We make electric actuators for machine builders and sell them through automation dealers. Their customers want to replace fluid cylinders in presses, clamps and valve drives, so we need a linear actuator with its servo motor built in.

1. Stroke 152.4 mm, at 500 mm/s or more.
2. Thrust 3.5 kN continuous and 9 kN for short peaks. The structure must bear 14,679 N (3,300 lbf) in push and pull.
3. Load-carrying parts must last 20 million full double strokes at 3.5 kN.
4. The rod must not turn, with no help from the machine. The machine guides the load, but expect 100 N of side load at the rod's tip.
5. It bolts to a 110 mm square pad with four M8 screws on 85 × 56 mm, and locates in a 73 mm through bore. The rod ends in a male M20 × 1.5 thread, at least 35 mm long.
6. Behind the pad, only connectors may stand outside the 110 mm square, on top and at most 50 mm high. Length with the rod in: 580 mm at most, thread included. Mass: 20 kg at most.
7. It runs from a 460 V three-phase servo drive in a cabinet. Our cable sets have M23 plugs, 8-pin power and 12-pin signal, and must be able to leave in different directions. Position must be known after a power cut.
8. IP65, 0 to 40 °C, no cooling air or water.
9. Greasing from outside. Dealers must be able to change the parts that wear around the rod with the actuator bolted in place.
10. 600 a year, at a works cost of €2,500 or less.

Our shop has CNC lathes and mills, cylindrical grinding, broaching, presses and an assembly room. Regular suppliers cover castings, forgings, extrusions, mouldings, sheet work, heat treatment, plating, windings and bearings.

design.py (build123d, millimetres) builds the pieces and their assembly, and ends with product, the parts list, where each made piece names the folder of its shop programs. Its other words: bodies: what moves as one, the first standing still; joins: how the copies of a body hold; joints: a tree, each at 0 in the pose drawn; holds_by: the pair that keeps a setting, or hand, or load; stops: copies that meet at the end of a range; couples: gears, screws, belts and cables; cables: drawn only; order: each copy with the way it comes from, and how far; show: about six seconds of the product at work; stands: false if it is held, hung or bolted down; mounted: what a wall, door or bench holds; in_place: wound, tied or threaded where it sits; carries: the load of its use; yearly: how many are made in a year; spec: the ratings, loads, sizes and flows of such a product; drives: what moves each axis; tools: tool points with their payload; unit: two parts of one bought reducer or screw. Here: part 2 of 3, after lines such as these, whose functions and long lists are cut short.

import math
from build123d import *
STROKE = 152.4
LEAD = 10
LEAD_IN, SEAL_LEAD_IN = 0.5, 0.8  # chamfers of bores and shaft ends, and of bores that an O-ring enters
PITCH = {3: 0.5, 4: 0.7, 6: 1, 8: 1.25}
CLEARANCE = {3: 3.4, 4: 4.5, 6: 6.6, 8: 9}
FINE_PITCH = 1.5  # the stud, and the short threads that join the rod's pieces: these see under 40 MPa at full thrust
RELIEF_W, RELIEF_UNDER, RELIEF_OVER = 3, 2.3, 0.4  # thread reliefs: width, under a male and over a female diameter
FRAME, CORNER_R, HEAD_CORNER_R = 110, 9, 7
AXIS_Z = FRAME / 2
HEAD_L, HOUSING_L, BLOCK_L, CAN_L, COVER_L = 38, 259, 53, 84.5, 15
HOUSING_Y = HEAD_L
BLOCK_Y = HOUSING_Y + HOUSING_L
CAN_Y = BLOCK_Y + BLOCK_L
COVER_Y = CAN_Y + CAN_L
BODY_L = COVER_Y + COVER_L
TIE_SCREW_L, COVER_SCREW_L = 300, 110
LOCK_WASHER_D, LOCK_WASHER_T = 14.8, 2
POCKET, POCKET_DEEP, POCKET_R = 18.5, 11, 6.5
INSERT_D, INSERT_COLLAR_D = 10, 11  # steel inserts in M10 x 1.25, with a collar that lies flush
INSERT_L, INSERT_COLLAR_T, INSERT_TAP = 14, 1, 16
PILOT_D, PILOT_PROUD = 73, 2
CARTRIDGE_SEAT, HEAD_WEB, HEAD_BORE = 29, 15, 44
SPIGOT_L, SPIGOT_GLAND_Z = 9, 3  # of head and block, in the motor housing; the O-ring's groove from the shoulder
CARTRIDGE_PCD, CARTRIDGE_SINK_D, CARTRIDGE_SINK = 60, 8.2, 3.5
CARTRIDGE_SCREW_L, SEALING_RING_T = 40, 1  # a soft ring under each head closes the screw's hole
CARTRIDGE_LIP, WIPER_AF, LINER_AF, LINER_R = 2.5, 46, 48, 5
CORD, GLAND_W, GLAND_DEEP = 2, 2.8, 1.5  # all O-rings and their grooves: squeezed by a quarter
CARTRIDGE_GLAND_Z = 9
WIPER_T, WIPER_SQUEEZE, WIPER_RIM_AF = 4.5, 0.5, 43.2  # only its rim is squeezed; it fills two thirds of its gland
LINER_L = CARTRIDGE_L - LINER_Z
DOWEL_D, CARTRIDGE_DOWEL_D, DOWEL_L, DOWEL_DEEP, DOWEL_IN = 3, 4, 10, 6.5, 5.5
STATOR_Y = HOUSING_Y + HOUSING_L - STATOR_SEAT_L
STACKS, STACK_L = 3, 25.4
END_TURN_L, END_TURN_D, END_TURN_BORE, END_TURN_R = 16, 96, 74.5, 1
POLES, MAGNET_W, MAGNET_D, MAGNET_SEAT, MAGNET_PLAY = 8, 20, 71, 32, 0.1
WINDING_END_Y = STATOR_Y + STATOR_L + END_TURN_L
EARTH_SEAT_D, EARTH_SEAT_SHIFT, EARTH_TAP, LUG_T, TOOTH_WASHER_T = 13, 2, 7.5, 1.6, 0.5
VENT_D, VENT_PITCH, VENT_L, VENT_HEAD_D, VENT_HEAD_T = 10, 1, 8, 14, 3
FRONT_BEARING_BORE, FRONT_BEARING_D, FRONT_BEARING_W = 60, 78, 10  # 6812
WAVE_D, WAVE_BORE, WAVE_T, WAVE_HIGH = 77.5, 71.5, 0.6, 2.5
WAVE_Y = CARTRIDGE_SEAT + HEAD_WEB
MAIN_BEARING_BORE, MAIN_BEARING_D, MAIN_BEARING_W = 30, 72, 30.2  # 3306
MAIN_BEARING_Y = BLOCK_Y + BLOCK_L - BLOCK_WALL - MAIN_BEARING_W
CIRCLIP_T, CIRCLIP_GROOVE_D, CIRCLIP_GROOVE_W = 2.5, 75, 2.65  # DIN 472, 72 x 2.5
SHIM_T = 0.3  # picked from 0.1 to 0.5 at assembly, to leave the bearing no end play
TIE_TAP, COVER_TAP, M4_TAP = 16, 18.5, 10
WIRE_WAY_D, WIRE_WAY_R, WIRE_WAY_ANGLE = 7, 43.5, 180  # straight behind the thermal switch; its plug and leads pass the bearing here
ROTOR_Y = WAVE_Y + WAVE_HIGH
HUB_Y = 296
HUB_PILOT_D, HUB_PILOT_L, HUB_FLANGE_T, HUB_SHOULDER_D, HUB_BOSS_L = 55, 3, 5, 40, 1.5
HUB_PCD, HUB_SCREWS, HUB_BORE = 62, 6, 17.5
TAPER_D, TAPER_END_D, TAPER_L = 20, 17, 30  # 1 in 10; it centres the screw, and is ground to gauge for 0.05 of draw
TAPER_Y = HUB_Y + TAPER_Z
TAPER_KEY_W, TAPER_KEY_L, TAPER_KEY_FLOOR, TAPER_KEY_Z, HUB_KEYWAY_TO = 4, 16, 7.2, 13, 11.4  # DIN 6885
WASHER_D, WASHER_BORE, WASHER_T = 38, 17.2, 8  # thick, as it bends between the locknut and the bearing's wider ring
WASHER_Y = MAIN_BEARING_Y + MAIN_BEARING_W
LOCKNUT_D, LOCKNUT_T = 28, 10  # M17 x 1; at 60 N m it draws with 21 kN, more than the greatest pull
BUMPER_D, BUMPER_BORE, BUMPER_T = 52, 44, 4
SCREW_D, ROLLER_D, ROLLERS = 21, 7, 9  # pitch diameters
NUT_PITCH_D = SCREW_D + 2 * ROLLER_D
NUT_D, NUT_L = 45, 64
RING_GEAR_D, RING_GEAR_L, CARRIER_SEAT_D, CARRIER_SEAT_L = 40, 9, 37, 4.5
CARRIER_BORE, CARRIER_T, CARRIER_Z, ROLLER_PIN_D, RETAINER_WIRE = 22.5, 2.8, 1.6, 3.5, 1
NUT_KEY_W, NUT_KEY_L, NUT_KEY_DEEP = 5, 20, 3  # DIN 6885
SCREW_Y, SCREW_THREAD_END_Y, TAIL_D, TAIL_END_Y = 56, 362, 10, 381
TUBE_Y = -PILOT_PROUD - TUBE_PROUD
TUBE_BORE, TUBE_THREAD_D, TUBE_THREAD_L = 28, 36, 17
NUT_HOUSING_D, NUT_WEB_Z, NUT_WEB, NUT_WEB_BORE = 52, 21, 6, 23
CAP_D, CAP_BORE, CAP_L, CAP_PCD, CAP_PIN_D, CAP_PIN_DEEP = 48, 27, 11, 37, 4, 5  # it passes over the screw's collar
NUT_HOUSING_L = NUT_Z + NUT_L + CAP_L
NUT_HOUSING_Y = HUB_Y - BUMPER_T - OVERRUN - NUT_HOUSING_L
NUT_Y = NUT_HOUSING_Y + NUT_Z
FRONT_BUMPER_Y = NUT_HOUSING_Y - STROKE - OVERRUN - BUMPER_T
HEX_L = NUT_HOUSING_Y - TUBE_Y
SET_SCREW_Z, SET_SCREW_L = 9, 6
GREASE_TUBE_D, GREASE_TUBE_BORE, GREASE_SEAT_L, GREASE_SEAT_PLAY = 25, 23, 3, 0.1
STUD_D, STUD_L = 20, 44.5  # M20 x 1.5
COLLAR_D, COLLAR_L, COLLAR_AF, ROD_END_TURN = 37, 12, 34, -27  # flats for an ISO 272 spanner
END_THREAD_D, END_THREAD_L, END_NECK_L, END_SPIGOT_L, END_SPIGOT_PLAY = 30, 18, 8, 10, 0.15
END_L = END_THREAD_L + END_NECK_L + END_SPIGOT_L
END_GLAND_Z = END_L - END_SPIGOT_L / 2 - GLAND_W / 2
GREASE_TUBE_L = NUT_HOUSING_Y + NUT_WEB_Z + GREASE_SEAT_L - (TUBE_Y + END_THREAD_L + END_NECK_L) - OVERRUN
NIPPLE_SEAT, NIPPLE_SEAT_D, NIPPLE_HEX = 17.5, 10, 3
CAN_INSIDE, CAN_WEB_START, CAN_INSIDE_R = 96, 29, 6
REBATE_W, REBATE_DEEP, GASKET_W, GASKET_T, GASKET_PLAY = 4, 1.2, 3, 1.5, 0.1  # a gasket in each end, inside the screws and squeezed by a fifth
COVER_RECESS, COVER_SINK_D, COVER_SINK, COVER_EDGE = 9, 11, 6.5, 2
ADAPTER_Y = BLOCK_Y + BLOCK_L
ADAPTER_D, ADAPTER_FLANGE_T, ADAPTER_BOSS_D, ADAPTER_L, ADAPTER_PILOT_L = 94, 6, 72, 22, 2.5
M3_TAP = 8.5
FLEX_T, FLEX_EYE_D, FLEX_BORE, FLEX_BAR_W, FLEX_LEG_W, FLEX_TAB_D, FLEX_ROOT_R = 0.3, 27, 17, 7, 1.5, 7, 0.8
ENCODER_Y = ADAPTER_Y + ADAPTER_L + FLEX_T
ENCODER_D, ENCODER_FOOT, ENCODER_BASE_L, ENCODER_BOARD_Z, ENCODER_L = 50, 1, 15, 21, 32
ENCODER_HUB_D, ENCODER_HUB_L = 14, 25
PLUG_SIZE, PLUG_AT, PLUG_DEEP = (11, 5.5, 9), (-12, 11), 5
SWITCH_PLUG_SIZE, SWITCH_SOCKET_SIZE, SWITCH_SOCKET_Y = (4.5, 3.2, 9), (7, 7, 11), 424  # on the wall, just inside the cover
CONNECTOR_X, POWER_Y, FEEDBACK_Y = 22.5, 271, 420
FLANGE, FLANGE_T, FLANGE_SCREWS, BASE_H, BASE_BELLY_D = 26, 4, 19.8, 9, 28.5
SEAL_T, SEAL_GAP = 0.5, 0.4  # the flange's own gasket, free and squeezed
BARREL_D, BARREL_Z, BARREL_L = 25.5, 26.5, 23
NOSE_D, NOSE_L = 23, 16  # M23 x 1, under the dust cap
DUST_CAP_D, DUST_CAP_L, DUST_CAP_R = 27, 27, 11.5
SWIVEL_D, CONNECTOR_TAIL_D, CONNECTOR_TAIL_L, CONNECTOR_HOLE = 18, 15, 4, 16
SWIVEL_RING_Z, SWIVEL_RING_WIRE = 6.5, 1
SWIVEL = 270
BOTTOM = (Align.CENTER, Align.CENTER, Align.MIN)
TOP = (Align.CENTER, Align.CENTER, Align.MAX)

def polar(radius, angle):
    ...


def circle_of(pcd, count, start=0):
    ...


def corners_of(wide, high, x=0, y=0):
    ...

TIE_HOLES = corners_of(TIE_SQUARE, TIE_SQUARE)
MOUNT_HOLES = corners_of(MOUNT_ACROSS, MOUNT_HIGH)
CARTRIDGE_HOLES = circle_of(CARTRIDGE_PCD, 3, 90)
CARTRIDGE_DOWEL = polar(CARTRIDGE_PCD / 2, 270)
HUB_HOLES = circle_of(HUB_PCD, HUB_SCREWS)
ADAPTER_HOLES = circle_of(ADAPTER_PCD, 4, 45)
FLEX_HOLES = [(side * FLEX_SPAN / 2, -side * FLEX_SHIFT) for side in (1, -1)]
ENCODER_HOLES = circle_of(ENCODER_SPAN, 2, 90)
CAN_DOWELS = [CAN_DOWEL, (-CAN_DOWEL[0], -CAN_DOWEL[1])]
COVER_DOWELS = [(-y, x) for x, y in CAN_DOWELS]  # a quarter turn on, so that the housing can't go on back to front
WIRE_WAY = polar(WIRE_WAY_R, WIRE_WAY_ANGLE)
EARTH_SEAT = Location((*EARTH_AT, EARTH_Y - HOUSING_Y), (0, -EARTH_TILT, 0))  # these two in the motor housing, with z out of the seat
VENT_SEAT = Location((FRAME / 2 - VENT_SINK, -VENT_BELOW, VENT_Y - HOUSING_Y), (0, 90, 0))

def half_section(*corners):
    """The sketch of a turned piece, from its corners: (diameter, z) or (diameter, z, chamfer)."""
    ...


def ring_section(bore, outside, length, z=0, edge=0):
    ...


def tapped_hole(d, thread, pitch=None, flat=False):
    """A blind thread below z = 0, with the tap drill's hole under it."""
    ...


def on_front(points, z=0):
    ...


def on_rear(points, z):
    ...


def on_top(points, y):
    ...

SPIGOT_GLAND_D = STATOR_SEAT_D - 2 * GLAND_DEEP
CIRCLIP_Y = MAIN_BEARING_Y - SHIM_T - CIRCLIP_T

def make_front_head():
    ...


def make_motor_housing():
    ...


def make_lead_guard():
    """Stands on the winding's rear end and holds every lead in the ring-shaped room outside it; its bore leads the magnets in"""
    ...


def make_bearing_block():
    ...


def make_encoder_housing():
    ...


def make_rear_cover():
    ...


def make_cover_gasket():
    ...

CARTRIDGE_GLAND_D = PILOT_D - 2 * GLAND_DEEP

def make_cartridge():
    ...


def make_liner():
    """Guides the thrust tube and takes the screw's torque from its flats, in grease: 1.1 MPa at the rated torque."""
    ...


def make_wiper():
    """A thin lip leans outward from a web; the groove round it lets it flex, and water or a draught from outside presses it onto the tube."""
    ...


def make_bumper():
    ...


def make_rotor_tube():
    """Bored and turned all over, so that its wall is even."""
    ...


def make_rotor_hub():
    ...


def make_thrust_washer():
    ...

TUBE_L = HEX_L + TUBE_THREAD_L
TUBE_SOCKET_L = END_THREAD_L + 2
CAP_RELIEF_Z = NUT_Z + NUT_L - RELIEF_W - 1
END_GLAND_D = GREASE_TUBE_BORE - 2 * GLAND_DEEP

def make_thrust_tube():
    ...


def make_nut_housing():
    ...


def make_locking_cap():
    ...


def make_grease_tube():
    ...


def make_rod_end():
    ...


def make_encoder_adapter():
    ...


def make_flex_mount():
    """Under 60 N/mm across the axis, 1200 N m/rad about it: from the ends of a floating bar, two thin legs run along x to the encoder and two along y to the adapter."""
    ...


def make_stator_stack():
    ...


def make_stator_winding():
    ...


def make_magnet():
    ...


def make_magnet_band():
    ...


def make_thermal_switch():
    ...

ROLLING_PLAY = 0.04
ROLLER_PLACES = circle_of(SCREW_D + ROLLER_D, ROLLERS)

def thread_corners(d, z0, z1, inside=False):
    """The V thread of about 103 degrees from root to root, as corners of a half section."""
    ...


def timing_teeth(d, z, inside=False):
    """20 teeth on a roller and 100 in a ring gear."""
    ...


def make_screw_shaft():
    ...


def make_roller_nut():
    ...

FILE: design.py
def make_ring_gear():
    with BuildPart() as gear:
        revolve(half_section((CARRIER_SEAT_D, 0), (RING_GEAR_D, 0), (RING_GEAR_D, RING_GEAR_L), (0, RING_GEAR_L),
                             (0, CARRIER_SEAT_L), (CARRIER_SEAT_D, CARRIER_SEAT_L)), Axis.Z)
        extrude(timing_teeth(NUT_PITCH_D, CARRIER_SEAT_L, inside=True), RING_GEAR_L, mode=Mode.SUBTRACT)
        revolve(ring_section(NUT_PITCH_D, CARRIER_SEAT_D + RETAINER_WIRE, RETAINER_WIRE, RETAINER_WIRE / 2), Axis.Z, mode=Mode.SUBTRACT)
    return gear.part


def make_carrier_retainer():
    with BuildPart() as ring:
        with BuildSketch(Plane.XZ):
            with Locations((CARRIER_SEAT_D / 2, RETAINER_WIRE)):
                Circle(RETAINER_WIRE / 2)
        revolve(axis=Axis.Z, revolution_arc=340)
    return ring.part


def make_roller_carrier():
    with BuildPart() as carrier:
        revolve(ring_section(CARRIER_BORE, CARRIER_SEAT_D - 0.8, CARRIER_T, CARRIER_Z), Axis.Z)
        with Locations(*ROLLER_PLACES):
            Hole((ROLLER_PIN_D + ROLLING_PLAY) / 2)
    return carrier.part


def make_roller():
    d, neck, thread_z = ROLLER_D - ROLLING_PLAY, ROLLER_D - 2, RING_GEAR_L + 1
    with BuildPart() as roller:
        revolve(half_section((0, CARRIER_Z), (ROLLER_PIN_D, CARRIER_Z, 0.3), (ROLLER_PIN_D, RING_GEAR_L), (neck, RING_GEAR_L), (neck, thread_z), (0, thread_z)), Axis.Z)
        extrude(timing_teeth(d, CARRIER_SEAT_L), RING_GEAR_L - CARRIER_SEAT_L)
        mirror(about=Plane.XY.offset(NUT_L / 2))
        revolve(half_section((0, thread_z), *thread_corners(d, thread_z, NUT_L - thread_z), (0, NUT_L - thread_z)), Axis.Z)
    return roller.part


# ================================================================ bought: bearings and what holds them
MAIN_RACE = dict(pitch=52, ball=11.9, rows=(8.6, 21.6))
FRONT_RACE = dict(pitch=69, ball=4.5, rows=(5,))
MAIN_SHOULDERS, FRONT_SHOULDERS = (44, 61), (66.3, 71.7)  # the inner ring's outside and the outer ring's inside
BEARING_SEAL_Z, BEARING_SEAL_T, BEARING_SEAL_GAP, BEARING_SEAL_GRIP = 1.2, 0.8, 0.2, 1.2  # a seal in a groove at each face keeps the grease in


def bearing_ring(bore, outside, width, edge, pitch, ball, rows):
    with BuildPart() as ring:
        revolve(ring_section(bore, outside, width, edge=edge), Axis.Z)
        with Locations(*[(0, 0, z) for z in rows]):
            Torus(pitch / 2, 0.52 * ball, mode=Mode.SUBTRACT)
    return ring.part


def bearing_seal(shoulders):
    return flat_ring(shoulders[0] + BEARING_SEAL_GAP, shoulders[1] + BEARING_SEAL_GRIP, BEARING_SEAL_T)


def seal_places(width):
    return [Pos(0, 0, z) for z in (BEARING_SEAL_Z, width - BEARING_SEAL_Z - BEARING_SEAL_T)]


def outer_ring(shoulders, outside, width, edge, race):
    plain, seal = bearing_ring(shoulders[1], outside, width, edge, **race), bearing_seal(shoulders)
    with BuildPart() as ring:
        add(plain)
        with Locations(*seal_places(width)):
            add(seal, mode=Mode.SUBTRACT)
    return ring.part


def make_main_bearing_outer():
    return outer_ring(MAIN_SHOULDERS, MAIN_BEARING_D, MAIN_BEARING_W, 0.8, MAIN_RACE)


def make_main_bearing_inner():
    return bearing_ring(MAIN_BEARING_BORE, MAIN_SHOULDERS[0], MAIN_BEARING_W, 0.8, **MAIN_RACE)


def make_main_bearing_balls():
    pitch, ball = MAIN_RACE["pitch"], MAIN_RACE["ball"]
    with BuildPart() as balls:
        revolve(ring_section(pitch - 0.3 * ball, pitch + 0.3 * ball, 0.4 * ball, -0.2 * ball), Axis.Z)  # the cage
        with PolarLocations(pitch / 2, 10, 18):
            Sphere(ball / 2)
    return balls.part


def make_front_bearing_outer():
    return outer_ring(FRONT_SHOULDERS, FRONT_BEARING_D, FRONT_BEARING_W, 0.4, FRONT_RACE)


def make_front_bearing_inner():
    return bearing_ring(FRONT_BEARING_BORE, FRONT_SHOULDERS[0], FRONT_BEARING_W, 0.4, **FRONT_RACE)


def make_front_bearing_balls():
    pitch, ball = FRONT_RACE["pitch"], FRONT_RACE["ball"]
    with BuildPart() as balls:
        revolve(ring_section(pitch - 0.35 * ball, pitch + 0.35 * ball, 0.8 * ball, FRONT_BEARING_W / 2 - 0.2 * ball), Axis.Z)  # the cage
        with Locations((0, 0, FRONT_BEARING_W / 2)):
            with PolarLocations(pitch / 2, 28):
                Sphere(ball / 2)
    return balls.part


def make_wave_spring():
    """At its working height; it stands 5 high when free, and presses with 150 N."""
    wave = (WAVE_HIGH - WAVE_T) / 2
    rims = [Edge.make_spline([(*polar(d / 2, a), wave + wave * math.cos(math.radians(4 * a))) for a in range(0, 360, 9)], periodic=True) for d in (WAVE_BORE, WAVE_D)]
    with BuildPart() as spring:
        extrude(Face.make_surface_from_curves(*rims), amount=WAVE_T, dir=(0, 0, 1))
    return spring.part


def make_circlip():
    outer, wide, lug, hole, gap = CIRCLIP_GROOVE_D / 2, 6.4, 7.8, 3, 9.6  # DIN 472
    with BuildPart() as ring:
        with BuildSketch():
            Circle(outer)
            with Locations((0, -0.2 * wide)):
                Circle(outer - 0.8 * wide, mode=Mode.SUBTRACT)
            with Locations((0, -outer)):
                RectangleRounded(gap + 4 * hole, 2 * lug, 1.5)
            Circle(outer, mode=Mode.INTERSECT)
            Rectangle(gap, 2 * outer, align=(Align.CENTER, Align.MAX), mode=Mode.SUBTRACT)
            with Locations(*[(side * (gap / 2 + hole), lug - hole - outer) for side in (-1, 1)]):
                Circle(hole / 2, mode=Mode.SUBTRACT)
        extrude(amount=CIRCLIP_T)
    return ring.part


def make_locknut():
    with BuildPart() as nut:
        revolve(ring_section(TAPER_END_D, LOCKNUT_D, LOCKNUT_T, edge=LEAD_IN), Axis.Z)
        with PolarLocations(LOCKNUT_D / 2, 4):  # slots for a hook spanner
            Box(4, 4, LOCKNUT_T, align=BOTTOM, mode=Mode.SUBTRACT)
    return nut.part


# ================================================================ bought: the encoder
def make_encoder_body():
    with BuildPart() as body:
        revolve(half_section((ENCODER_HUB_D + 0.06, ENCODER_FOOT), (ENCODER_D, ENCODER_FOOT, LEAD_IN), (ENCODER_D, ENCODER_BOARD_Z), (ENCODER_D - 6, ENCODER_BOARD_Z),
                             (ENCODER_D - 6, ENCODER_BASE_L), (ENCODER_HUB_D + 0.06, ENCODER_BASE_L)), Axis.Z)
        with Locations(*ENCODER_HOLES):
            Cylinder(3.5, ENCODER_FOOT, align=BOTTOM)
        with Locations(*on_front(ENCODER_HOLES)):
            add(tapped_hole(3, M3_TAP), mode=Mode.SUBTRACT)
    return body.part


def make_encoder_hub():
    socket, disc = TAIL_END_Y - ENCODER_Y, ENCODER_BASE_L + 2
    with BuildPart() as hub:
        revolve(half_section((TAIL_D, -2, LEAD_IN), (ENCODER_HUB_D, -2), (ENCODER_HUB_D, ENCODER_HUB_L), (CLEARANCE[4], ENCODER_HUB_L),
                             (CLEARANCE[4], socket), (TAIL_D, socket)), Axis.Z)
        revolve(ring_section(ENCODER_HUB_D, ENCODER_D - 10, 1, disc), Axis.Z)  # the code disc
    return hub.part


def make_encoder_board():
    with BuildPart() as board:
        revolve(ring_section(ENCODER_HUB_D + 3, ENCODER_D - 3, 1.6, ENCODER_BOARD_Z), Axis.Z)
        with Locations((0, 0, ENCODER_BOARD_Z + 1.6)):
            with PolarLocations(15.5, 3, 30):
                Box(7, 7, 1.2, align=BOTTOM)
    return board.part


def plug_outline(z, tight=0.0):
    """Its key lets the plug in one way only."""
    with BuildSketch(Plane.XY.offset(z)) as sketch:
        with Locations(PLUG_AT):
            Rectangle(PLUG_SIZE[0] - tight, PLUG_SIZE[1] - tight)
            with Locations((0, PLUG_SIZE[1] / 2)):
                Rectangle(2, 2)
    return sketch.sketch


def make_encoder_cap():
    with BuildPart() as cap:
        revolve(half_section((ENCODER_D - 3, ENCODER_BOARD_Z), (ENCODER_D, ENCODER_BOARD_Z), (ENCODER_D, ENCODER_L, 1), (ENCODER_HUB_D + 1, ENCODER_L),
                             (ENCODER_HUB_D + 1, ENCODER_BOARD_Z + 4), (ENCODER_D - 3, ENCODER_BOARD_Z + 4)), Axis.Z)
        extrude(plug_outline(ENCODER_L, 0.06), -PLUG_DEEP, mode=Mode.SUBTRACT)
    return cap.part


def make_encoder_plug():
    with BuildPart() as plug:
        extrude(plug_outline(0), PLUG_SIZE[2])
    return plug.part


def switch_plug_outline(tight=0.0):
    """Keyed, and small enough to pass the block's wire way."""
    with BuildSketch() as sketch:
        Rectangle(SWITCH_PLUG_SIZE[0] - tight, SWITCH_PLUG_SIZE[1] - tight)
        with Locations((0, SWITCH_PLUG_SIZE[1] / 2)):
            Rectangle(1, 1.2)
    return sketch.sketch


def make_switch_plug():
    with BuildPart() as plug:
        extrude(switch_plug_outline(), SWITCH_PLUG_SIZE[2])
    return plug.part


def make_switch_socket():
    with BuildPart() as socket:
        Box(*SWITCH_SOCKET_SIZE, align=BOTTOM)
        extrude(switch_plug_outline(0.06), PLUG_DEEP, mode=Mode.SUBTRACT)
    return socket.part


# ================================================================ bought: the connectors, drawn upright on z = 0 with the barrel toward -y
def swivel_groove():
    return ring_section(SWIVEL_D - 2 * SWIVEL_RING_WIRE, SWIVEL_D + SWIVEL_RING_WIRE, SWIVEL_RING_WIRE, SWIVEL_RING_Z - SWIVEL_RING_WIRE / 2)


def make_connector_base():
    with BuildPart() as base:
        with BuildSketch():
            Circle(BASE_BELLY_D / 2)  # the swivel's collar bellies out at front and rear
            Rectangle(FLANGE, BASE_BELLY_D, mode=Mode.INTERSECT)
            RectangleRounded(FLANGE, FLANGE, 3)
        extrude(amount=BASE_H)
        chamfer(base.edges().group_by(Axis.Z)[-1], 0.6)
        with BuildSketch(Plane.XY.offset(FLANGE_T)):  # the corners are cut away round the screws' heads
            with PolarLocations(FLANGE_SCREWS / math.sqrt(2) + 3, 4, 45):
                SlotCenterToCenter(6, 6.2)
        extrude(amount=BASE_H, mode=Mode.SUBTRACT)
        with GridLocations(FLANGE_SCREWS, FLANGE_SCREWS, 2, 2):
            Hole(3.2 / 2)
        Cylinder(CONNECTOR_TAIL_D / 2, CONNECTOR_TAIL_L, align=TOP)
        with Locations((0, 0, FLANGE_T)):
            Cylinder(SWIVEL_D / 2, BASE_H, align=BOTTOM, mode=Mode.SUBTRACT)
        revolve(swivel_groove(), Axis.Z, mode=Mode.SUBTRACT)
    return base.part


def make_swivel_ring():
    """Lies half in the base and half in the elbow, and keeps them together."""
    with BuildPart() as ring:
        with BuildSketch(Plane.XZ):
            with Locations((SWIVEL_D / 2, SWIVEL_RING_Z)):
                Circle(SWIVEL_RING_WIRE / 2)
        revolve(axis=Axis.Z, revolution_arc=330)
    return ring.part


def connector_elbow(pins):
    """pins: (x, z, diameter) of each contact, from the barrel's axis."""
    barrel, mitre = Plane.XZ.shift_origin((0, 0, BARREL_Z)), Plane((0, 0, BARREL_Z), z_dir=(0, -1, 1))
    with BuildPart() as elbow:
        with BuildSketch(Plane.XY.offset(BASE_H)):
            Circle(BARREL_D / 2)
        extrude(amount=BARREL_Z + BARREL_D)
        split(bisect_by=mitre, keep=Keep.BOTTOM)
        mirror(about=mitre)  # neck and barrel meet in a mitre
        with BuildSketch(barrel.offset(BARREL_Z - BASE_H)):
            Circle(BARREL_D / 2)
        extrude(amount=BARREL_L - BARREL_Z + BASE_H)
        with BuildSketch(Plane.XY.offset(BASE_H)):  # flutes over the front screws
            with Locations(*corners_of(FLANGE_SCREWS, FLANGE_SCREWS)[2:]):
                Circle(3.1)
        extrude(amount=7, mode=Mode.SUBTRACT)
        with Locations((0, 0, BASE_H)):
            Cylinder(SWIVEL_D / 2 - 0.02, BASE_H - FLANGE_T, align=TOP)
        revolve(swivel_groove(), Axis.Z, mode=Mode.SUBTRACT)
        with BuildSketch(barrel.offset(BARREL_L)):
            Circle(NOSE_D / 2)
            Circle(NOSE_D / 2 - 1.5, mode=Mode.SUBTRACT)
            with Locations((0, NOSE_D / 2 - 1.5)):  # the key
                Rectangle(2, 2)
        extrude(amount=NOSE_L)
        with BuildSketch(barrel.offset(BARREL_L)):
            for x, z, d in pins:
                with Locations((x, z)):
                    Circle(d / 2)
        extrude(amount=NOSE_L - 5)
    return elbow.part


def make_power_elbow():
    return connector_elbow([(*polar(5.5, a), 2) for a in (60, 120, 0, 180)] + [(*polar(6, a), 1) for a in (225, 255, 285, 315)])


def make_feedback_elbow():
    return connector_elbow([(*p, 1) for p in circle_of(13, 9, 110) + circle_of(5, 3, 90)])


def make_connector_seal():
    with BuildPart() as seal:
        with BuildSketch():
            RectangleRounded(FLANGE, FLANGE, 3)
            Circle(CONNECTOR_HOLE / 2, mode=Mode.SUBTRACT)
            with GridLocations(FLANGE_SCREWS, FLANGE_SCREWS, 2, 2):
                Circle(3.2 / 2, mode=Mode.SUBTRACT)
        extrude(amount=SEAL_T)
    return seal.part


def make_dust_cap():
    with BuildPart() as cap:
        Cylinder(DUST_CAP_D / 2, DUST_CAP_L, align=BOTTOM)
        fillet(cap.edges().sort_by(Axis.Z)[-1], DUST_CAP_R)
        with BuildPart(mode=Mode.SUBTRACT) as hollow:
            Cylinder(0.97 * NOSE_D / 2, DUST_CAP_L - 2, align=BOTTOM)
            fillet(hollow.edges().sort_by(Axis.Z)[-1], DUST_CAP_R - 2)  # it stretches onto the thread
    return cap.part


# ================================================================ bought: small parts
SCREW_HEADS = {3: (5.5, 3, 2.5), 4: (7, 4, 3), 6: (10, 6, 5), 8: (13, 8, 6)}  # ISO 4762: across, high, key
BUTTON_HEADS = {3: (5.7, 1.65, 2), 4: (7.6, 2.2, 2.5)}  # ISO 7380


def socket_screw(d, length, button=False):
    across, high, key = (BUTTON_HEADS if button else SCREW_HEADS)[d]
    with BuildPart() as screw:
        with BuildSketch(Plane.XZ):
            with BuildLine():
                Polyline((0, high), (0, -length), (0.39 * d, -length), (d / 2, 0.11 * d - length), (d / 2, 0), (across / 2, 0))
                if button:
                    Line((across / 2, 0), (across / 2, 0.15 * high))
                    RadiusArc((across / 2, 0.15 * high), (0.62 * key, high), -0.6 * across)
                    Line((0.62 * key, high), (0, high))
                else:
                    Polyline((across / 2, 0), (across / 2, 0.9 * high), (0.45 * across, high), (0, high))
            make_face()
        revolve(axis=Axis.Z)
        with BuildSketch(Plane.XY.offset(high)):
            RegularPolygon(key / 2, 6, major_radius=False)
        extrude(amount=-0.55 * high, mode=Mode.SUBTRACT)
    return screw.part


def set_screw(d, length):
    with BuildPart() as screw:
        revolve(half_section((0, -length), (d, -length, 0.11 * d), (d, 0), (0, 0)), Axis.Z)
        with BuildSketch():
            RegularPolygon(d / 4, 6, major_radius=False)
        extrude(amount=-0.39 * length, mode=Mode.SUBTRACT)
    return screw.part


def parallel_key(width, length, edge):
    with BuildPart() as key:
        with BuildSketch():
            SlotOverall(length, width)
        extrude(amount=width)
        chamfer(key.edges().group_by(Axis.Z)[0] + key.edges().group_by(Axis.Z)[-1], edge)
    return key.part


def o_ring(bore):
    with BuildPart() as ring:
        Torus((bore + CORD) / 2, CORD / 2)
    return ring.part


def flat_ring(bore, outside, thick):
    with BuildPart() as ring:
        revolve(ring_section(bore, outside, thick), Axis.Z)
    return ring.part


def make_tooth_washer():
    with BuildPart() as washer:
        revolve(ring_section(4.3, 8, TOOTH_WASHER_T), Axis.Z)
        with PolarLocations(8 / 2, 8):
            Box(2, 1.2, TOOTH_WASHER_T, align=BOTTOM, mode=Mode.SUBTRACT)
    return washer.part


def make_vent():
    """Air passes a membrane at the foot of its socket; water and dust don't."""
    with BuildPart() as vent:
        revolve(half_section((6, -VENT_L), (VENT_D, -VENT_L, 0.6), (VENT_D, 0), (VENT_HEAD_D, 0), (VENT_HEAD_D, VENT_HEAD_T, 0.3), (0, VENT_HEAD_T),
                             (0, -1.5), (6, -1.5)), Axis.Z)
        with BuildSketch(Plane.XY.offset(VENT_HEAD_T)):
            RegularPolygon(5 / 2, 6, major_radius=False)
        extrude(amount=-VENT_HEAD_T - 0.5, mode=Mode.SUBTRACT)
    return vent.part


def dowel_pin(d):
    with BuildPart() as dowel:
        Cylinder(d / 2, DOWEL_L, align=BOTTOM)
        chamfer(dowel.edges().filter_by(GeomType.CIRCLE), 0.3)
    return dowel.part


def make_lock_washer():
    with BuildPart() as washer:
        revolve(ring_section(8.5, LOCK_WASHER_D, LOCK_WASHER_T), Axis.Z)
        with Locations(Location((LOCK_WASHER_D / 2, 0, LOCK_WASHER_T / 2), (30, 0, 0))):  # the slanting split
            Box(LOCK_WASHER_D / 2, 0.5, 4 * LOCK_WASHER_T, mode=Mode.SUBTRACT)
    return washer.part


def make_thread_insert():
    collar = INSERT_COLLAR_D - 0.2
    with BuildPart() as insert:
        revolve(half_section((8, 0, 0.7), (collar, 0), (collar, INSERT_COLLAR_T), (INSERT_D, INSERT_COLLAR_T), (INSERT_D, INSERT_L, LEAD_IN), (8, INSERT_L)), Axis.Z)
    return insert.part


def make_earth_lug():
    with BuildPart() as lug:
        with BuildSketch():
            SlotCenterPoint((2, 0), (4, 0), 8)
            Circle(4.3 / 2, mode=Mode.SUBTRACT)
        extrude(amount=LUG_T)
        with BuildSketch(Plane.YZ.offset(7)):  # the crimp barrel
            with Locations((0, 2.2)):
                Circle(4.2 / 2)
        extrude(amount=7)
    return lug.part


NIPPLE_THREAD_L = 5.5
NIPPLE_HEAD = [(6, 0), (4.9, 1.4), (4.9, 2.8), (6.5, 3.8), (6.5, 4.9), (3.2, 7.5), (0, 7.5)]  # DIN 71412, above the hexagon


def make_grease_nipple():
    with BuildPart() as nipple:
        revolve(half_section((0, -NIPPLE_THREAD_L), (6, -NIPPLE_THREAD_L, 0.6), *[(d, NIPPLE_HEX + z) for d, z in NIPPLE_HEAD]), Axis.Z)
        with BuildSketch():
            RegularPolygon(7 / 2, 6, major_radius=False, rotation=30)
        extrude(amount=NIPPLE_HEX)
        with Locations((0, 0, NIPPLE_HEX)):
            Cylinder(1.25, NIPPLE_HEX + NIPPLE_THREAD_L, align=TOP, mode=Mode.SUBTRACT)
        with Locations((0, 0, NIPPLE_HEX + NIPPLE_HEAD[-1][1])):
            Cylinder(1, 1, mode=Mode.SUBTRACT)
            with Locations((0, 0, -0.9)):
                Sphere(0.9)  # the ball that closes it
    return nipple.part


def make_nipple_cap():
    with BuildPart() as cap:
        revolve(half_section((6.8, 0.3), (11.5, 0.3), (11.5, 1.5), (7, 10, 0.8), (0, 10), (0, 7.6), (3.4, 7.6), (6.5, 5), (6.5, 3.8),
                             (5.3, 3), (5.3, 1.6)), Axis.Z)  # its bead snaps into the nipple's neck
    return cap.part


# ================================================================ places
def at(y):
    """A piece on the axis with its origin at y."""
    return Plane(origin=(0, y, AXIS_Z), x_dir=(-1, 0, 0), z_dir=(0, 1, 0)).location


def point(y, xy=(0, 0)):
    """Where a point of a piece on the axis lies in the product."""
    return [round(-xy[0], 2), round(y, 2), round(AXIS_Z + xy[1], 2)]


def way(angle):
    """Outward from the axis, at that angle of a piece."""
    x, y = polar(1, angle)
    return [round(-x, 4), 0, round(y, 4)]


POWER, FEEDBACK = (-CONNECTOR_X, POWER_Y, FRAME + SEAL_GAP), (CONNECTOR_X, FEEDBACK_Y, FRAME + SEAL_GAP)
DUST_CAP = Location((0, -BARREL_L, BARREL_Z), (90, 0, 0))
ROD_END = at(TUBE_Y) * Rot(0, 0, ROD_END_TURN)
NIPPLE = ROD_END * on_top([(0, -COLLAR_L / 2)], NIPPLE_SEAT)[0]
NUT_ENDS = [at(NUT_Y), at(NUT_Y + NUT_L) * Rot(180, 0, 0)]
WINDING_R = (END_TURN_D + END_TURN_BORE) / 4
SWITCH = at(WINDING_END_Y) * Pos(*WIRE_WAY) * Rot(0, 0, WIRE_WAY_ANGLE - 90)
SWITCH_SOCKET = at(SWITCH_SOCKET_Y) * on_top([((SWITCH_SOCKET_SIZE[0] - CAN_INSIDE) / 2, 0)], 0)[0]
EARTH = at(HOUSING_Y) * EARTH_SEAT * Rot(0, 0, 90)
LUG = EARTH * Pos(0, 0, TOOTH_WASHER_T)  # the toothed washer lies under it and bites into the housing
VENT = at(HOUSING_Y) * VENT_SEAT

if __name__ == "__main__":
    cover_gasket, bumper, dowel = make_cover_gasket(), make_bumper(), dowel_pin(DOWEL_D)
    magnet, roller, ring_gear, carrier, retainer = make_magnet(), make_roller(), make_ring_gear(), make_roller_carrier(), make_carrier_retainer()
    main_balls, lock_washer, insert, seal, dust_cap = make_main_bearing_balls(), make_lock_washer(), make_thread_insert(), make_connector_seal(), make_dust_cap()
    tie_screw, cover_screw, m4_screw, m3_screw = socket_screw(8, TIE_SCREW_L), socket_screw(6, COVER_SCREW_L), socket_screw(4, 12), socket_screw(3, 8)
    cartridge_screw, flex_screw = socket_screw(4, CARTRIDGE_SCREW_L, button=True), socket_screw(3, 6, button=True)
    assembly = Compound(children=[
        at(BLOCK_Y) * make_bearing_block(),  # Bearing block-1
        at(HOUSING_Y) * make_motor_housing(),  # Motor housing-1
        at(0) * make_front_head(),  # Front head-1
        at(CAN_Y) * make_encoder_housing(),  # Encoder housing-1
        at(COVER_Y) * make_rear_cover(),  # Rear cover-1
        *[at(y + side * (SPIGOT_GLAND_Z + GLAND_W / 2)) * o_ring(SPIGOT_GLAND_D) for y, side in ((HOUSING_Y, 1), (BLOCK_Y, -1))],  # Housing O-ring
        *[at(y - (GASKET_T - REBATE_DEEP) / 2) * cover_gasket for y in (CAN_Y, COVER_Y - REBATE_DEEP)],  # Cover gasket
        *[at(POCKET_DEEP) * place * lock_washer for place in on_front(TIE_HOLES)],  # Lock washer
        *[at(POCKET_DEEP - LOCK_WASHER_T) * place * tie_screw for place in on_front(TIE_HOLES)],  # Tie screw
        *[at(BODY_L - COVER_SINK) * Pos(*p) * cover_screw for p in TIE_HOLES],  # Cover screw
        *[at(0) * Pos(*p) * insert for p in MOUNT_HOLES],  # Thread insert
        at(CARTRIDGE_SEAT + DOWEL_IN - DOWEL_L) * Pos(*CARTRIDGE_DOWEL) * dowel_pin(CARTRIDGE_DOWEL_D),  # Cartridge dowel-1
        *[at(BLOCK_Y + BLOCK_L - DOWEL_IN) * Pos(*p) * dowel for p in CAN_DOWELS],  # Dowel
        *[at(COVER_Y + DOWEL_IN - DOWEL_L) * Pos(*p) * dowel for p in COVER_DOWELS],  # Dowel
        at(-PILOT_PROUD) * make_cartridge(),  # Cartridge-1
        at(CARTRIDGE_LIP - PILOT_PROUD - WIPER_SQUEEZE / 2) * make_wiper(),  # Wiper-1
        at(CARTRIDGE_SEAT - LINER_L) * make_liner(),  # Liner-1
        at(CARTRIDGE_GLAND_Z + GLAND_W / 2 - PILOT_PROUD) * o_ring(CARTRIDGE_GLAND_D),  # Cartridge O-ring-1
        *[at(CARTRIDGE_SINK - PILOT_PROUD) * place * flat_ring(4.2, 7.9, SEALING_RING_T) for place in on_front(CARTRIDGE_HOLES)],  # Sealing ring
        *[at(CARTRIDGE_SINK - SEALING_RING_T - PILOT_PROUD) * place * cartridge_screw for place in on_front(CARTRIDGE_HOLES)],  # Cartridge screw
        *[at(y) * bumper for y in (FRONT_BUMPER_Y, HUB_Y - BUMPER_T)],  # Bumper
        at(STATOR_Y) * make_stator_stack(),  # Stator stack-1
        at(STATOR_Y) * make_stator_winding(),  # Stator winding-1
        SWITCH * make_thermal_switch(),  # Thermal switch-1
        at(WINDING_END_Y) * make_lead_guard(),  # Lead guard-1
        EARTH * make_tooth_washer(),  # Tooth washer-1
        LUG * make_earth_lug(),  # Earth lug-1
        LUG * Pos(0, 0, LUG_T) * socket_screw(4, 8),  # Earth screw-1
        VENT * flat_ring(10.2, 13.5, SEALING_RING_T),  # Vent seal-1
        VENT * Pos(0, 0, SEALING_RING_T) * make_vent(),  # Vent-1
        at(ROTOR_Y) * make_rotor_tube(),  # Rotor tube-1
        *[at(STATOR_Y + row * STACK_L) * Rot(0, 0, 360 * pole / POLES) * magnet for pole in range(POLES) for row in range(STACKS)],  # Magnet
        at(STATOR_Y) * make_magnet_band(),  # Magnet band-1
        at(HUB_Y) * make_rotor_hub(),  # Rotor hub-1
        *[at(HUB_Y + HUB_PILOT_L + HUB_FLANGE_T) * Pos(*p) * m4_screw for p in HUB_HOLES],  # Hub screw
        at(MAIN_BEARING_Y) * make_main_bearing_outer(),  # Main bearing outer ring-1
        at(MAIN_BEARING_Y) * make_main_bearing_inner(),  # Main bearing inner ring-1
        *[at(MAIN_BEARING_Y + z) * main_balls for z in MAIN_RACE["rows"]],  # Main bearing balls
        *[at(MAIN_BEARING_Y) * place * bearing_seal(MAIN_SHOULDERS) for place in seal_places(MAIN_BEARING_W)],  # Main bearing seal
        at(MAIN_BEARING_Y - SHIM_T) * flat_ring(56, MAIN_BEARING_D - 0.1, SHIM_T),  # Bearing shim-1
        at(CIRCLIP_Y) * make_circlip(),  # Circlip-1
        at(WASHER_Y) * make_thrust_washer(),  # Thrust washer-1
        at(WASHER_Y + WASHER_T) * make_locknut(),  # Locknut-1
        at(ROTOR_Y) * make_front_bearing_outer(),  # Front bearing outer ring-1
        at(ROTOR_Y) * make_front_bearing_inner(),  # Front bearing inner ring-1
        at(ROTOR_Y) * make_front_bearing_balls(),  # Front bearing balls-1
        *[at(ROTOR_Y) * place * bearing_seal(FRONT_SHOULDERS) for place in seal_places(FRONT_BEARING_W)],  # Front bearing seal
        at(WAVE_Y) * make_wave_spring(),  # Wave spring-1
        at(SCREW_Y) * make_screw_shaft(),  # Screw shaft-1
        at(TAPER_Y + TAPER_KEY_Z) * Plane.YZ.offset(TAPER_KEY_FLOOR).location * Rot(0, 0, 90) * parallel_key(TAPER_KEY_W, TAPER_KEY_L, 0.2),  # Taper key-1
        at(NUT_Y) * make_roller_nut(),  # Roller nut-1
        *[end * ring_gear for end in NUT_ENDS],  # Ring gear
        *[end * retainer for end in NUT_ENDS],  # Carrier retainer
        *[end * carrier for end in NUT_ENDS],  # Roller carrier
        *[at(NUT_Y) * Pos(*p) * roller for p in ROLLER_PLACES],  # Roller
        at(NUT_Y) * on_top([(0, NUT_L / 2)], NUT_D / 2 - NUT_KEY_DEEP)[0] * Rot(0, 0, 90) * parallel_key(NUT_KEY_W, NUT_KEY_L, 0.3),  # Nut key-1
        at(NUT_HOUSING_Y) * make_nut_housing(),  # Nut housing-1
        at(NUT_Y + NUT_L) * make_locking_cap(),  # Locking cap-1
        at(NUT_HOUSING_Y) * on_top([(0, SET_SCREW_Z)], TUBE_THREAD_D / 2 + SET_SCREW_L)[0] * set_screw(4, SET_SCREW_L),  # Set screw-1
        at(TUBE_Y) * make_thrust_tube(),  # Thrust tube-1
        at(NUT_HOUSING_Y + NUT_WEB_Z + GREASE_SEAT_L - GREASE_TUBE_L) * make_grease_tube(),  # Grease tube-1
        ROD_END * make_rod_end(),  # Rod end-1
        ROD_END * Pos(0, 0, END_GLAND_Z + GLAND_W / 2) * o_ring(END_GLAND_D),  # Rod end O-ring-1
        ROD_END * Pos(0, 0, END_L) * set_screw(6, SET_SCREW_L),  # Grease plug-1
        NIPPLE * make_grease_nipple(),  # Grease nipple-1
        NIPPLE * Pos(0, 0, NIPPLE_HEX) * make_nipple_cap(),  # Nipple cap-1

        at(ADAPTER_Y) * make_encoder_adapter(),  # Encoder adapter-1
        *[at(ADAPTER_Y + ADAPTER_FLANGE_T) * Pos(*p) * socket_screw(4, 14) for p in ADAPTER_HOLES],  # Adapter screw
        at(ENCODER_Y - FLEX_T) * make_flex_mount(),  # Flex mount-1
        *[at(ENCODER_Y) * place * flex_screw for place in on_front(ENCODER_HOLES, -FLEX_T) + on_rear(FLEX_HOLES, 0)],  # Flex mount screw
        at(ENCODER_Y) * make_encoder_body(),  # Encoder body-1
        at(ENCODER_Y) * make_encoder_hub(),  # Encoder hub-1
        at(ENCODER_Y) * make_encoder_board(),  # Encoder board-1
        at(ENCODER_Y) * make_encoder_cap(),  # Encoder cap-1
        at(ENCODER_Y + ENCODER_HUB_L) * socket_screw(4, 25),  # Encoder screw-1
        at(ENCODER_Y + ENCODER_L - PLUG_DEEP) * make_encoder_plug(),  # Encoder plug-1
        SWITCH_SOCKET * make_switch_socket(),  # Switch socket-1
        SWITCH_SOCKET * Pos(0, 0, PLUG_DEEP - SWITCH_PLUG_SIZE[2]) * make_switch_plug(),  # Switch plug-1
        Pos(POWER) * make_connector_base(),  # Power connector base-1
        Pos(POWER) * make_power_elbow(),  # Power connector elbow-1
        Pos(POWER) * make_swivel_ring(),  # Power connector ring-1
        Pos(FEEDBACK) * make_connector_base(),  # Feedback connector base-1
        Pos(FEEDBACK) * make_feedback_elbow(),  # Feedback connector elbow-1
        Pos(FEEDBACK) * make_swivel_ring(),  # Feedback connector ring-1
        *[Pos(c) * Pos(0, 0, -(SEAL_T + SEAL_GAP) / 2) * seal for c in (POWER, FEEDBACK)],  # Connector seal
        *[Pos(c) * Pos(*p, FLANGE_T) * m3_screw for c in (POWER, FEEDBACK) for p in corners_of(FLANGE_SCREWS, FLANGE_SCREWS)],  # Connector screw
        *[Pos(c) * DUST_CAP * dust_cap for c in (POWER, FEEDBACK)],  # Dust cap
    ])


# ================================================================ the product
def copies(name, last, first=1):
    return [f"{name}-{k}" for k in range(first, last + 1)]


def thread(male, d, pitch, z0, z1, xy=(0, 0)):
    return {"male": male, "d": d, "pitch": pitch, "from": [*xy, z0], "to": [*xy, z1]}


def made(folder, material, finish, **more):
    return {"folder": folder, "material": material, "finish": finish, **more}


def bought(name, material, finish, grams, **more):
    return {"bought": name, "material": material, "finish": finish, "grams": grams, **more}


def put(names, direction=None, travel=30):
    step = {"put": names if isinstance(names, list) else [names]}
    return {**step, "from": direction, "travel": travel} if direction else step


def wire(d, finish, *stations):
    return {"d": d, "finish": finish, "through": [["frame", place, direction] for place, direction in stations]}


def spot(place, *xyz):
    return [round(v, 2) for v in (place * Pos(*xyz)).position]


FRONT, REAR, UP, DOWN = [0, -1, 0], [0, 1, 0], [0, 0, 1], [0, 0, -1]
BLACK, BLACK_STEEL = "black anodised", "blackened steel"
STATOR = "wound stator of a frameless servo motor 100 x 76, 24 skewed slots, 8 poles, 460 V, 8.5 N m at 6.5 A, 25 N m at 19 A, 3500 rpm"
ROLLER_SCREW = "planetary roller screw 21 x 10, 5 starts, 9 rollers, ground, 50 kN"
MAIN_BEARING = "double-row angular contact ball bearing 3306-2RS, 30 x 72 x 30.2, 42 kN, sealed and greased for life"
FRONT_BEARING = "thin section ball bearing 6812-2RZ, 60 x 78 x 10, radial, 11.4 kN, sealed and greased for life"
ENCODER = "multi-turn absolute encoder 50 mm, 1024 sin/cos periods, 4096 turns, 7 to 12 V, 80 mA"
POWER_CONNECTOR = "M23 angled swivel power connector, 8 pins, earth pin bonded to its shell, 630 V, 30 A, IP67"
FEEDBACK_CONNECTOR = "M23 angled swivel signal connector, 12 pins, 160 V, 7 A, IP67"
SCREW_PARTS = ["Screw shaft-1", "Roller nut-1", *copies("Ring gear", 2), *copies("Carrier retainer", 2), *copies("Roller carrier", 2), *copies("Roller", ROLLERS)]
TAIL_Z = FRAME + SEAL_GAP - CONNECTOR_TAIL_L  # where the leads enter the connectors
MAIN_BEARING_PARTS = ["Main bearing outer ring-1", "Main bearing inner ring-1", *copies("Main bearing balls", 2), *copies("Main bearing seal", 2)]
FRONT_BEARING_PARTS = ["Front bearing outer ring-1", "Front bearing inner ring-1", "Front bearing balls-1", *copies("Front bearing seal", 2)]
EARTH_WAY = [round(v, 4) for v in Plane(EARTH).z_dir]
LEAD_R, PHASE_STEP, PHASE_ANGLE = 45, 2.8, 128  # the leads' way round the guard; the first phase leaves the winding at this angle

product = {
    "name": "Integrated servo linear actuator, 110 frame, 152.4 stroke",
    "yearly": 600,
    "pieces": {
        "Front head": made("front_head", "aluminium 6061-T6", BLACK),
        "Motor housing": made("motor_housing", "aluminium 6063-T6", BLACK),
        "Lead guard": made("lead_guard", "PA6-GF30 V0", "black plastic"),
        "Bearing block": made("bearing_block", "aluminium 6061-T6", BLACK),
        "Encoder housing": made("encoder_housing", "aluminium 6063-T6", BLACK),
        "Rear cover": made("rear_cover", "aluminium 6061-T6", BLACK),
        "Cover gasket": made("cover_gasket", "rubber NBR", "black rubber"),
        "Cartridge": made("cartridge", "aluminium 6061-T6", "aluminium"),
        "Liner": made("liner", "phenolic laminate", "#5a4a36 plastic"),
        "Wiper": made("wiper", "TPU", "black rubber"),
        "Bumper": made("bumper", "rubber NBR", "black rubber"),
        "Rotor tube": made("rotor_tube", "steel C45", "bright steel"),
        "Rotor hub": made("rotor_hub", "alloy steel 42CrMo4", "bright steel"),
        "Thrust washer": made("thrust_washer", "alloy steel 42CrMo4", "bright steel"),
        "Nut housing": made("nut_housing", "alloy steel 42CrMo4", "bright steel", threads=[
            thread(False, TUBE_THREAD_D, FINE_PITCH, 0, NUT_WEB_Z - RELIEF_W), thread(False, CAP_D, FINE_PITCH, CAP_RELIEF_Z + RELIEF_W, NUT_HOUSING_L)]),
        "Locking cap": made("locking_cap", "alloy steel 42CrMo4", "bright steel", threads=[thread(True, CAP_D, FINE_PITCH, 0, CAP_L)]),
        "Thrust tube": made("thrust_tube", "alloy steel 42CrMo4", "#222326 chrome", threads=[  # black hard chrome
            thread(False, END_THREAD_D, FINE_PITCH, 0, TUBE_SOCKET_L), thread(True, TUBE_THREAD_D, FINE_PITCH, HEX_L + RELIEF_W, TUBE_L)]),
        "Grease tube": made("grease_tube", "aluminium 6061-T6", "aluminium"),
        "Rod end": made("rod_end", "alloy steel 42CrMo4", "zinc steel", threads=[
            thread(True, END_THREAD_D, FINE_PITCH, RELIEF_W, END_THREAD_L), thread(True, STUD_D, FINE_PITCH, -COLLAR_L - STUD_L, -COLLAR_L - RELIEF_W)]),
        "Encoder adapter": made("encoder_adapter", "aluminium 6061-T6", "aluminium"),
        "Flex mount": made("flex_mount", "stainless spring steel 301", "stainless steel"),
        "Stator stack": bought(STATOR, "electrical steel", "grey steel", 1630),
        "Stator winding": bought(STATOR, "copper in epoxy", "copper", 950),
        "Magnet": bought("neodymium arc magnet N42SH, 20 x 25.4 x 3.5", "neodymium", "nickel", 11.5),
        "Magnet band": bought("glass banding tape 0.3, in epoxy", "glass fibre", "#c9a65a plastic", 10),
        "Thermal switch": bought("bimetal thermal switch, normally closed, 130 C, 250 V, 2.5 A", "plastic", "white plastic", 2),
        "Screw shaft": bought(ROLLER_SCREW, "bearing steel", "bright steel", 750, threads=[
            thread(True, TAPER_END_D, 1, WASHER_Y + 1 - SCREW_Y, SCREW_THREAD_END_Y - SCREW_Y),
            thread(False, 4, PITCH[4], TAIL_END_Y - SCREW_Y - M4_TAP - 1, TAIL_END_Y - SCREW_Y)]),
        "Roller nut": bought(ROLLER_SCREW, "bearing steel", "grey steel", 260),
        "Ring gear": bought(ROLLER_SCREW, "alloy steel", "blackened steel", 16),
        "Carrier retainer": bought(ROLLER_SCREW, "spring steel", "blackened steel", 0.7),
        "Roller carrier": bought(ROLLER_SCREW, "alloy steel", "grey steel", 13),
        "Roller": bought(ROLLER_SCREW, "bearing steel", "bright steel", 14),
        "Main bearing outer ring": bought(MAIN_BEARING, "bearing steel", "ground steel", 245),
        "Main bearing inner ring": bought(MAIN_BEARING, "bearing steel", "ground steel", 155),
        "Main bearing balls": bought(MAIN_BEARING, "steel balls in a cage", "bright steel", 68),
        "Main bearing seal": bought(MAIN_BEARING, "steel, faced with nitrile", "black plastic", 4),
        "Front bearing outer ring": bought(FRONT_BEARING, "bearing steel", "ground steel", 49),
        "Front bearing inner ring": bought(FRONT_BEARING, "bearing steel", "ground steel", 43),
        "Front bearing balls": bought(FRONT_BEARING, "steel balls in a brass cage", "brass", 12),
        "Front bearing seal": bought(FRONT_BEARING, "steel, faced with nitrile", "black plastic", 1.5),
        "Wave spring": bought("wave spring washer for bearing 6812, 77.5 x 71.5 x 0.6, 150 N", "spring steel", "bright steel", 3.3),
        "Circlip": bought("bore circlip DIN 472 72 x 2.5, groove 75 x 2.65", "spring steel", "blackened spring steel", 20, flexible=True),
        "Locknut": bought("self-locking bearing locknut M17x1, 28 x 10, 50 kN", "steel", BLACK_STEEL, 28, threads=[thread(False, TAPER_END_D, 1, 0, LOCKNUT_T)]),
        "Taper key": bought("parallel key DIN6885 A 4 x 4 x 16, steel C45", "steel C45", "bright steel", 1.9),
        "Nut key": bought("parallel key DIN6885 A 5 x 5 x 20, steel C45", "steel C45", "bright steel", 3.7),
        "Encoder body": bought(ENCODER, "aluminium", "aluminium", 95, threads=[thread(False, 3, PITCH[3], 0, M3_TAP, p) for p in ENCODER_HOLES]),
        "Encoder hub": bought(ENCODER, "stainless steel", "stainless steel", 30),
        "Encoder board": bought(ENCODER, "FR4", "#1c6b35 plastic", 8),
        "Encoder cap": bought(ENCODER, "plastic", "black plastic", 15),
        "Encoder plug": bought("keyed, latching crimp plug, 8 pins, 2 mm pitch", "plastic", "white plastic", 1),
        "Switch plug": bought("keyed, latching crimp plug, 2 pins, 1.5 mm pitch", "plastic", "white plastic", 0.2),
        "Switch socket": bought("keyed crimp socket with an adhesive foot, 2 pins, 1.5 mm pitch", "plastic", "white plastic", 0.6),
        "Power connector base": bought(POWER_CONNECTOR, "zinc", "nickel", 25),
        "Power connector elbow": bought(POWER_CONNECTOR, "zinc", "nickel", 75),
        "Power connector ring": bought(POWER_CONNECTOR, "spring steel", "bright steel", 0.3, flexible=True),
        "Feedback connector ring": bought(FEEDBACK_CONNECTOR, "spring steel", "bright steel", 0.3, flexible=True),
        "Feedback connector base": bought(FEEDBACK_CONNECTOR, "zinc", "nickel", 25),
        "Feedback connector elbow": bought(FEEDBACK_CONNECTOR, "zinc", "nickel", 70),
        "Connector seal": bought("flange gasket for M23 connector", "rubber NBR", "black rubber", 0.3),
        "Dust cap": bought("soft vinyl dust cap for M23", "TPE", "gloss black plastic", 5),
        "Earth lug": bought("bare ring terminal 2.5 mm2, M4", "copper, tinned", "tin", 1.2),
        "Grease nipple": bought("grease nipple M6, DIN 71412 A, straight", "zinc steel", "zinc steel", 3.1, threads=[thread(True, 6, PITCH[6], -NIPPLE_THREAD_L, 0)]),
        "Nipple cap": bought("soft grease nipple cap", "TPE", "#1f7bff plastic", 0.5),
        "Thread insert": bought("collared thread insert M8 in M10x1.25, 14 long", "stainless steel", "stainless steel", 3, threads=[
            thread(True, INSERT_D, PITCH[8], INSERT_COLLAR_T, INSERT_L), thread(False, 8, PITCH[8], 0, INSERT_L)]),
        "Sealing ring": bought("flat sealing ring DIN 7603 A 4 x 8 x 1, aluminium, for M4", "aluminium", "aluminium", 0.1),
        "Vent": bought("pressure equalising vent plug M10x1 with an ePTFE membrane, hexagon socket 5, IP67", "stainless steel", "stainless steel", 6, threads=[
            thread(True, VENT_D, VENT_PITCH, -VENT_L, 0)]),
        "Vent seal": bought("flat sealing ring DIN 7603 A 10 x 13.5 x 1, aluminium, for M10", "aluminium", "aluminium", 0.2),
        "Tooth washer": bought("toothed lock washer M4, DIN 6797 A, 4.3 x 8 x 0.5", "zinc steel", "zinc steel", 0.1),
        "Bearing shim": bought("shim ring DIN 988 56 x 72 x 0.3", "steel", "bright steel", 3.8),
        "Lock washer": bought("spring lock washer M8, DIN 127 B, 8.5 x 14.8 x 2", "zinc steel", "zinc steel", 1.6),
        "Tie screw": bought(f"long socket cap screw M8 x {TIE_SCREW_L}, class 12.9", "alloy steel", BLACK_STEEL, 125, threads=[thread(True, 8, PITCH[8], -TIE_SCREW_L, 41 - TIE_SCREW_L)]),
        "Cover screw": {"bought": f"ISO4762 M6x{COVER_SCREW_L}", "finish": BLACK_STEEL},
        "Cartridge screw": {"bought": f"ISO7380 M4x{CARTRIDGE_SCREW_L}", "finish": "stainless steel"},
        "Hub screw": {"bought": "ISO4762 M4x12", "finish": BLACK_STEEL},
        "Adapter screw": {"bought": "ISO4762 M4x14", "finish": BLACK_STEEL},
        "Encoder screw": {"bought": "ISO4762 M4x25", "finish": BLACK_STEEL},
        "Earth screw": {"bought": "ISO4762 M4x8"},
        "Connector screw": {"bought": "ISO4762 M3x8", "finish": BLACK_STEEL},
        "Flex mount screw": {"bought": "ISO7380 M3x6"},
        "Set screw": {"bought": "ISO4026 M4x6", "finish": BLACK_STEEL},
        "Grease plug": {"bought": "ISO4026 M6x6", "finish": BLACK_STEEL},
        "Dowel": {"bought": f"ISO2338 {DOWEL_D}x{DOWEL_L}"},
        "Cartridge dowel": {"bought": f"ISO2338 {CARTRIDGE_DOWEL_D}x{DOWEL_L}"},
        "Housing O-ring": {"bought": f"ORING {SPIGOT_GLAND_D:g}x{CORD}"},
        "Cartridge O-ring": {"bought": f"ORING {CARTRIDGE_GLAND_D:g}x{CORD}"},
        "Rod end O-ring": {"bought": f"ORING {END_GLAND_D:g}x{CORD}"},
    },
    "bodies": {
        "frame": ["Bearing block-1"],
        "rotor": ["Rotor tube-1", *copies("Magnet", POLES * STACKS), "Magnet band-1", "Rotor hub-1", *copies("Hub screw", HUB_SCREWS), "Bumper-2",
                  "Main bearing inner ring-1", "Front bearing inner ring-1", "Thrust washer-1", "Locknut-1", "Screw shaft-1", "Taper key-1", "Encoder hub-1", "Encoder screw-1"],
        "rod": ["Thrust tube-1", "Nut housing-1", "Locking cap-1", "Set screw-1", "Roller nut-1", *copies("Ring gear", 2), *copies("Carrier retainer", 2), "Nut key-1",
                "Grease tube-1", "Rod end-1", "Rod end O-ring-1", "Grease plug-1", "Grease nipple-1", "Nipple cap-1"],
        "roller cage": [*copies("Roller carrier", 2), *copies("Roller", ROLLERS)],
        "power elbow": ["Power connector elbow-1", "Dust cap-1"],
        "feedback elbow": ["Feedback connector elbow-1", "Dust cap-2"],
    },
    "joins": [
        ["Stator stack-1", "Motor housing-1", "press"],  # shrunk in against its shoulder, then potted; the epoxy round the end turns isn't drawn
        ["Thermal switch-1", "Stator winding-1", "glue"],
        ["Lead guard-1", "Stator winding-1", "glue"],
        *[[name, "Rotor tube-1", "glue"] for name in copies("Magnet", POLES * STACKS)],
        ["Magnet band-1", "Magnet-1", "glue"],
        ["Main bearing inner ring-1", "Rotor hub-1", "press"],
        ["Front bearing inner ring-1", "Rotor tube-1", "press"],
        ["Circlip-1", "Bearing block-1", "snap"],
        ["Bumper-1", "Front head-1", "glue"],
        ["Bumper-2", "Rotor hub-1", "glue"],
        ["Nut key-1", "Roller nut-1", "press"],
        ["Grease tube-1", "Nut housing-1", "glue"],
        # Thread locker, on what turns, shakes or takes the screw's reversing torque; it also seals the rod end and the grease plug.
        *[[name, "Rotor tube-1", "glue"] for name in copies("Hub screw", HUB_SCREWS)],
        *[[name, "Nut housing-1", "glue"] for name in ("Thrust tube-1", "Locking cap-1", "Set screw-1")],
        *[[name, "Rod end-1", "glue"] for name in ("Thrust tube-1", "Grease plug-1")],
        *[[name, "Front head-1", "glue"] for name in copies("Cartridge screw", 3)],
        *[[name, "Bearing block-1", "glue"] for name in copies("Adapter screw", 4)],
        ["Encoder screw-1", "Screw shaft-1", "glue"],
        *[[name, "Encoder body-1", "glue"] for name in copies("Flex mount screw", 2)],
        *[[name, "Encoder adapter-1", "glue"] for name in copies("Flex mount screw", 4, 3)],
        ["Cartridge dowel-1", "Front head-1", "press"],
        *[[name, "Bearing block-1", "press"] for name in copies("Dowel", 2)],
        *[[name, "Rear cover-1", "press"] for name in copies("Dowel", 4, 3)],
        ["Switch socket-1", "Encoder housing-1", "glue"],
        ["Switch plug-1", "Switch socket-1", "press"],
        ["Encoder plug-1", "Encoder cap-1", "press"],
        ["Nipple cap-1", "Grease nipple-1", "snap"],
        ["Dust cap-1", "Power connector elbow-1", "press"],
        ["Dust cap-2", "Feedback connector elbow-1", "press"],
    ],
    "joints": [
        {"name": "rod", "type": "slide", "on": "frame", "moves": "rod", "at": point(0), "axis": FRONT, "range": [0, STROKE]},
        {"name": "rotor", "type": "hinge", "on": "frame", "moves": "rotor", "at": point(MAIN_BEARING_Y + MAIN_BEARING_W / 2), "axis": REAR},
        {"name": "roller cage", "type": "hinge", "on": "rod", "moves": "roller cage", "at": point(NUT_Y + NUT_L / 2), "axis": REAR},
        {"name": "power swivel", "type": "hinge", "on": "frame", "moves": "power elbow", "at": list(POWER), "axis": UP, "range": [-SWIVEL / 2, SWIVEL / 2],
         "holds_by": ["Power connector base-1", "Power connector elbow-1"]},
        {"name": "feedback swivel", "type": "hinge", "on": "frame", "moves": "feedback elbow", "at": list(FEEDBACK), "axis": UP, "range": [-SWIVEL / 2, SWIVEL / 2],
         "holds_by": ["Feedback connector base-1", "Feedback connector elbow-1"]},
    ],
    # The drive keeps the rod in its range; each bumper stands OVERRUN beyond the end that is named
    "stops": [{"joint": "rod", "at": 0, "between": ["Nut housing-1", "Bumper-2"]}, {"joint": "rod", "at": STROKE, "between": ["Nut housing-1", "Bumper-1"]}],
    "couples": [
        {"follows": "roller cage", "drive": "rod", "ratio": 360 / LEAD * SCREW_D / (SCREW_D + NUT_PITCH_D), "between": ["Roller-1", "Roller nut-1"], "unit": True},
        {"follows": "rotor", "drive": "roller cage", "ratio": (SCREW_D + NUT_PITCH_D) / SCREW_D, "between": ["Screw shaft-1", "Roller-1"], "unit": True},
    ],
    # 8.5 and 25 N m on a lead of 10 at 73 and 71% give 3.9 and 11.1 kN; 3500 rpm gives 583 mm/s. Without power a load can drive the rod back.
    "drives": [{"joint": "rod", "by": ["Stator stack-1", "Rotor tube-1"], "rated": 3900, "peak": 11100, "speed": 583, "brake": False}],
    # The rod's work is thrust, on a load that the machine guides in line with it; side load stays under 3% of the rated thrust.
    "tools": [{"on": "Rod end-1", "at": point(TUBE_Y - COLLAR_L - STUD_L), "payload_kg": 12}],
    "carries": [{"on": ["Rod end-1"], "newtons": 14679, "way": REAR}],
    "stands": False,
    "mounted": ["Front head-1"],
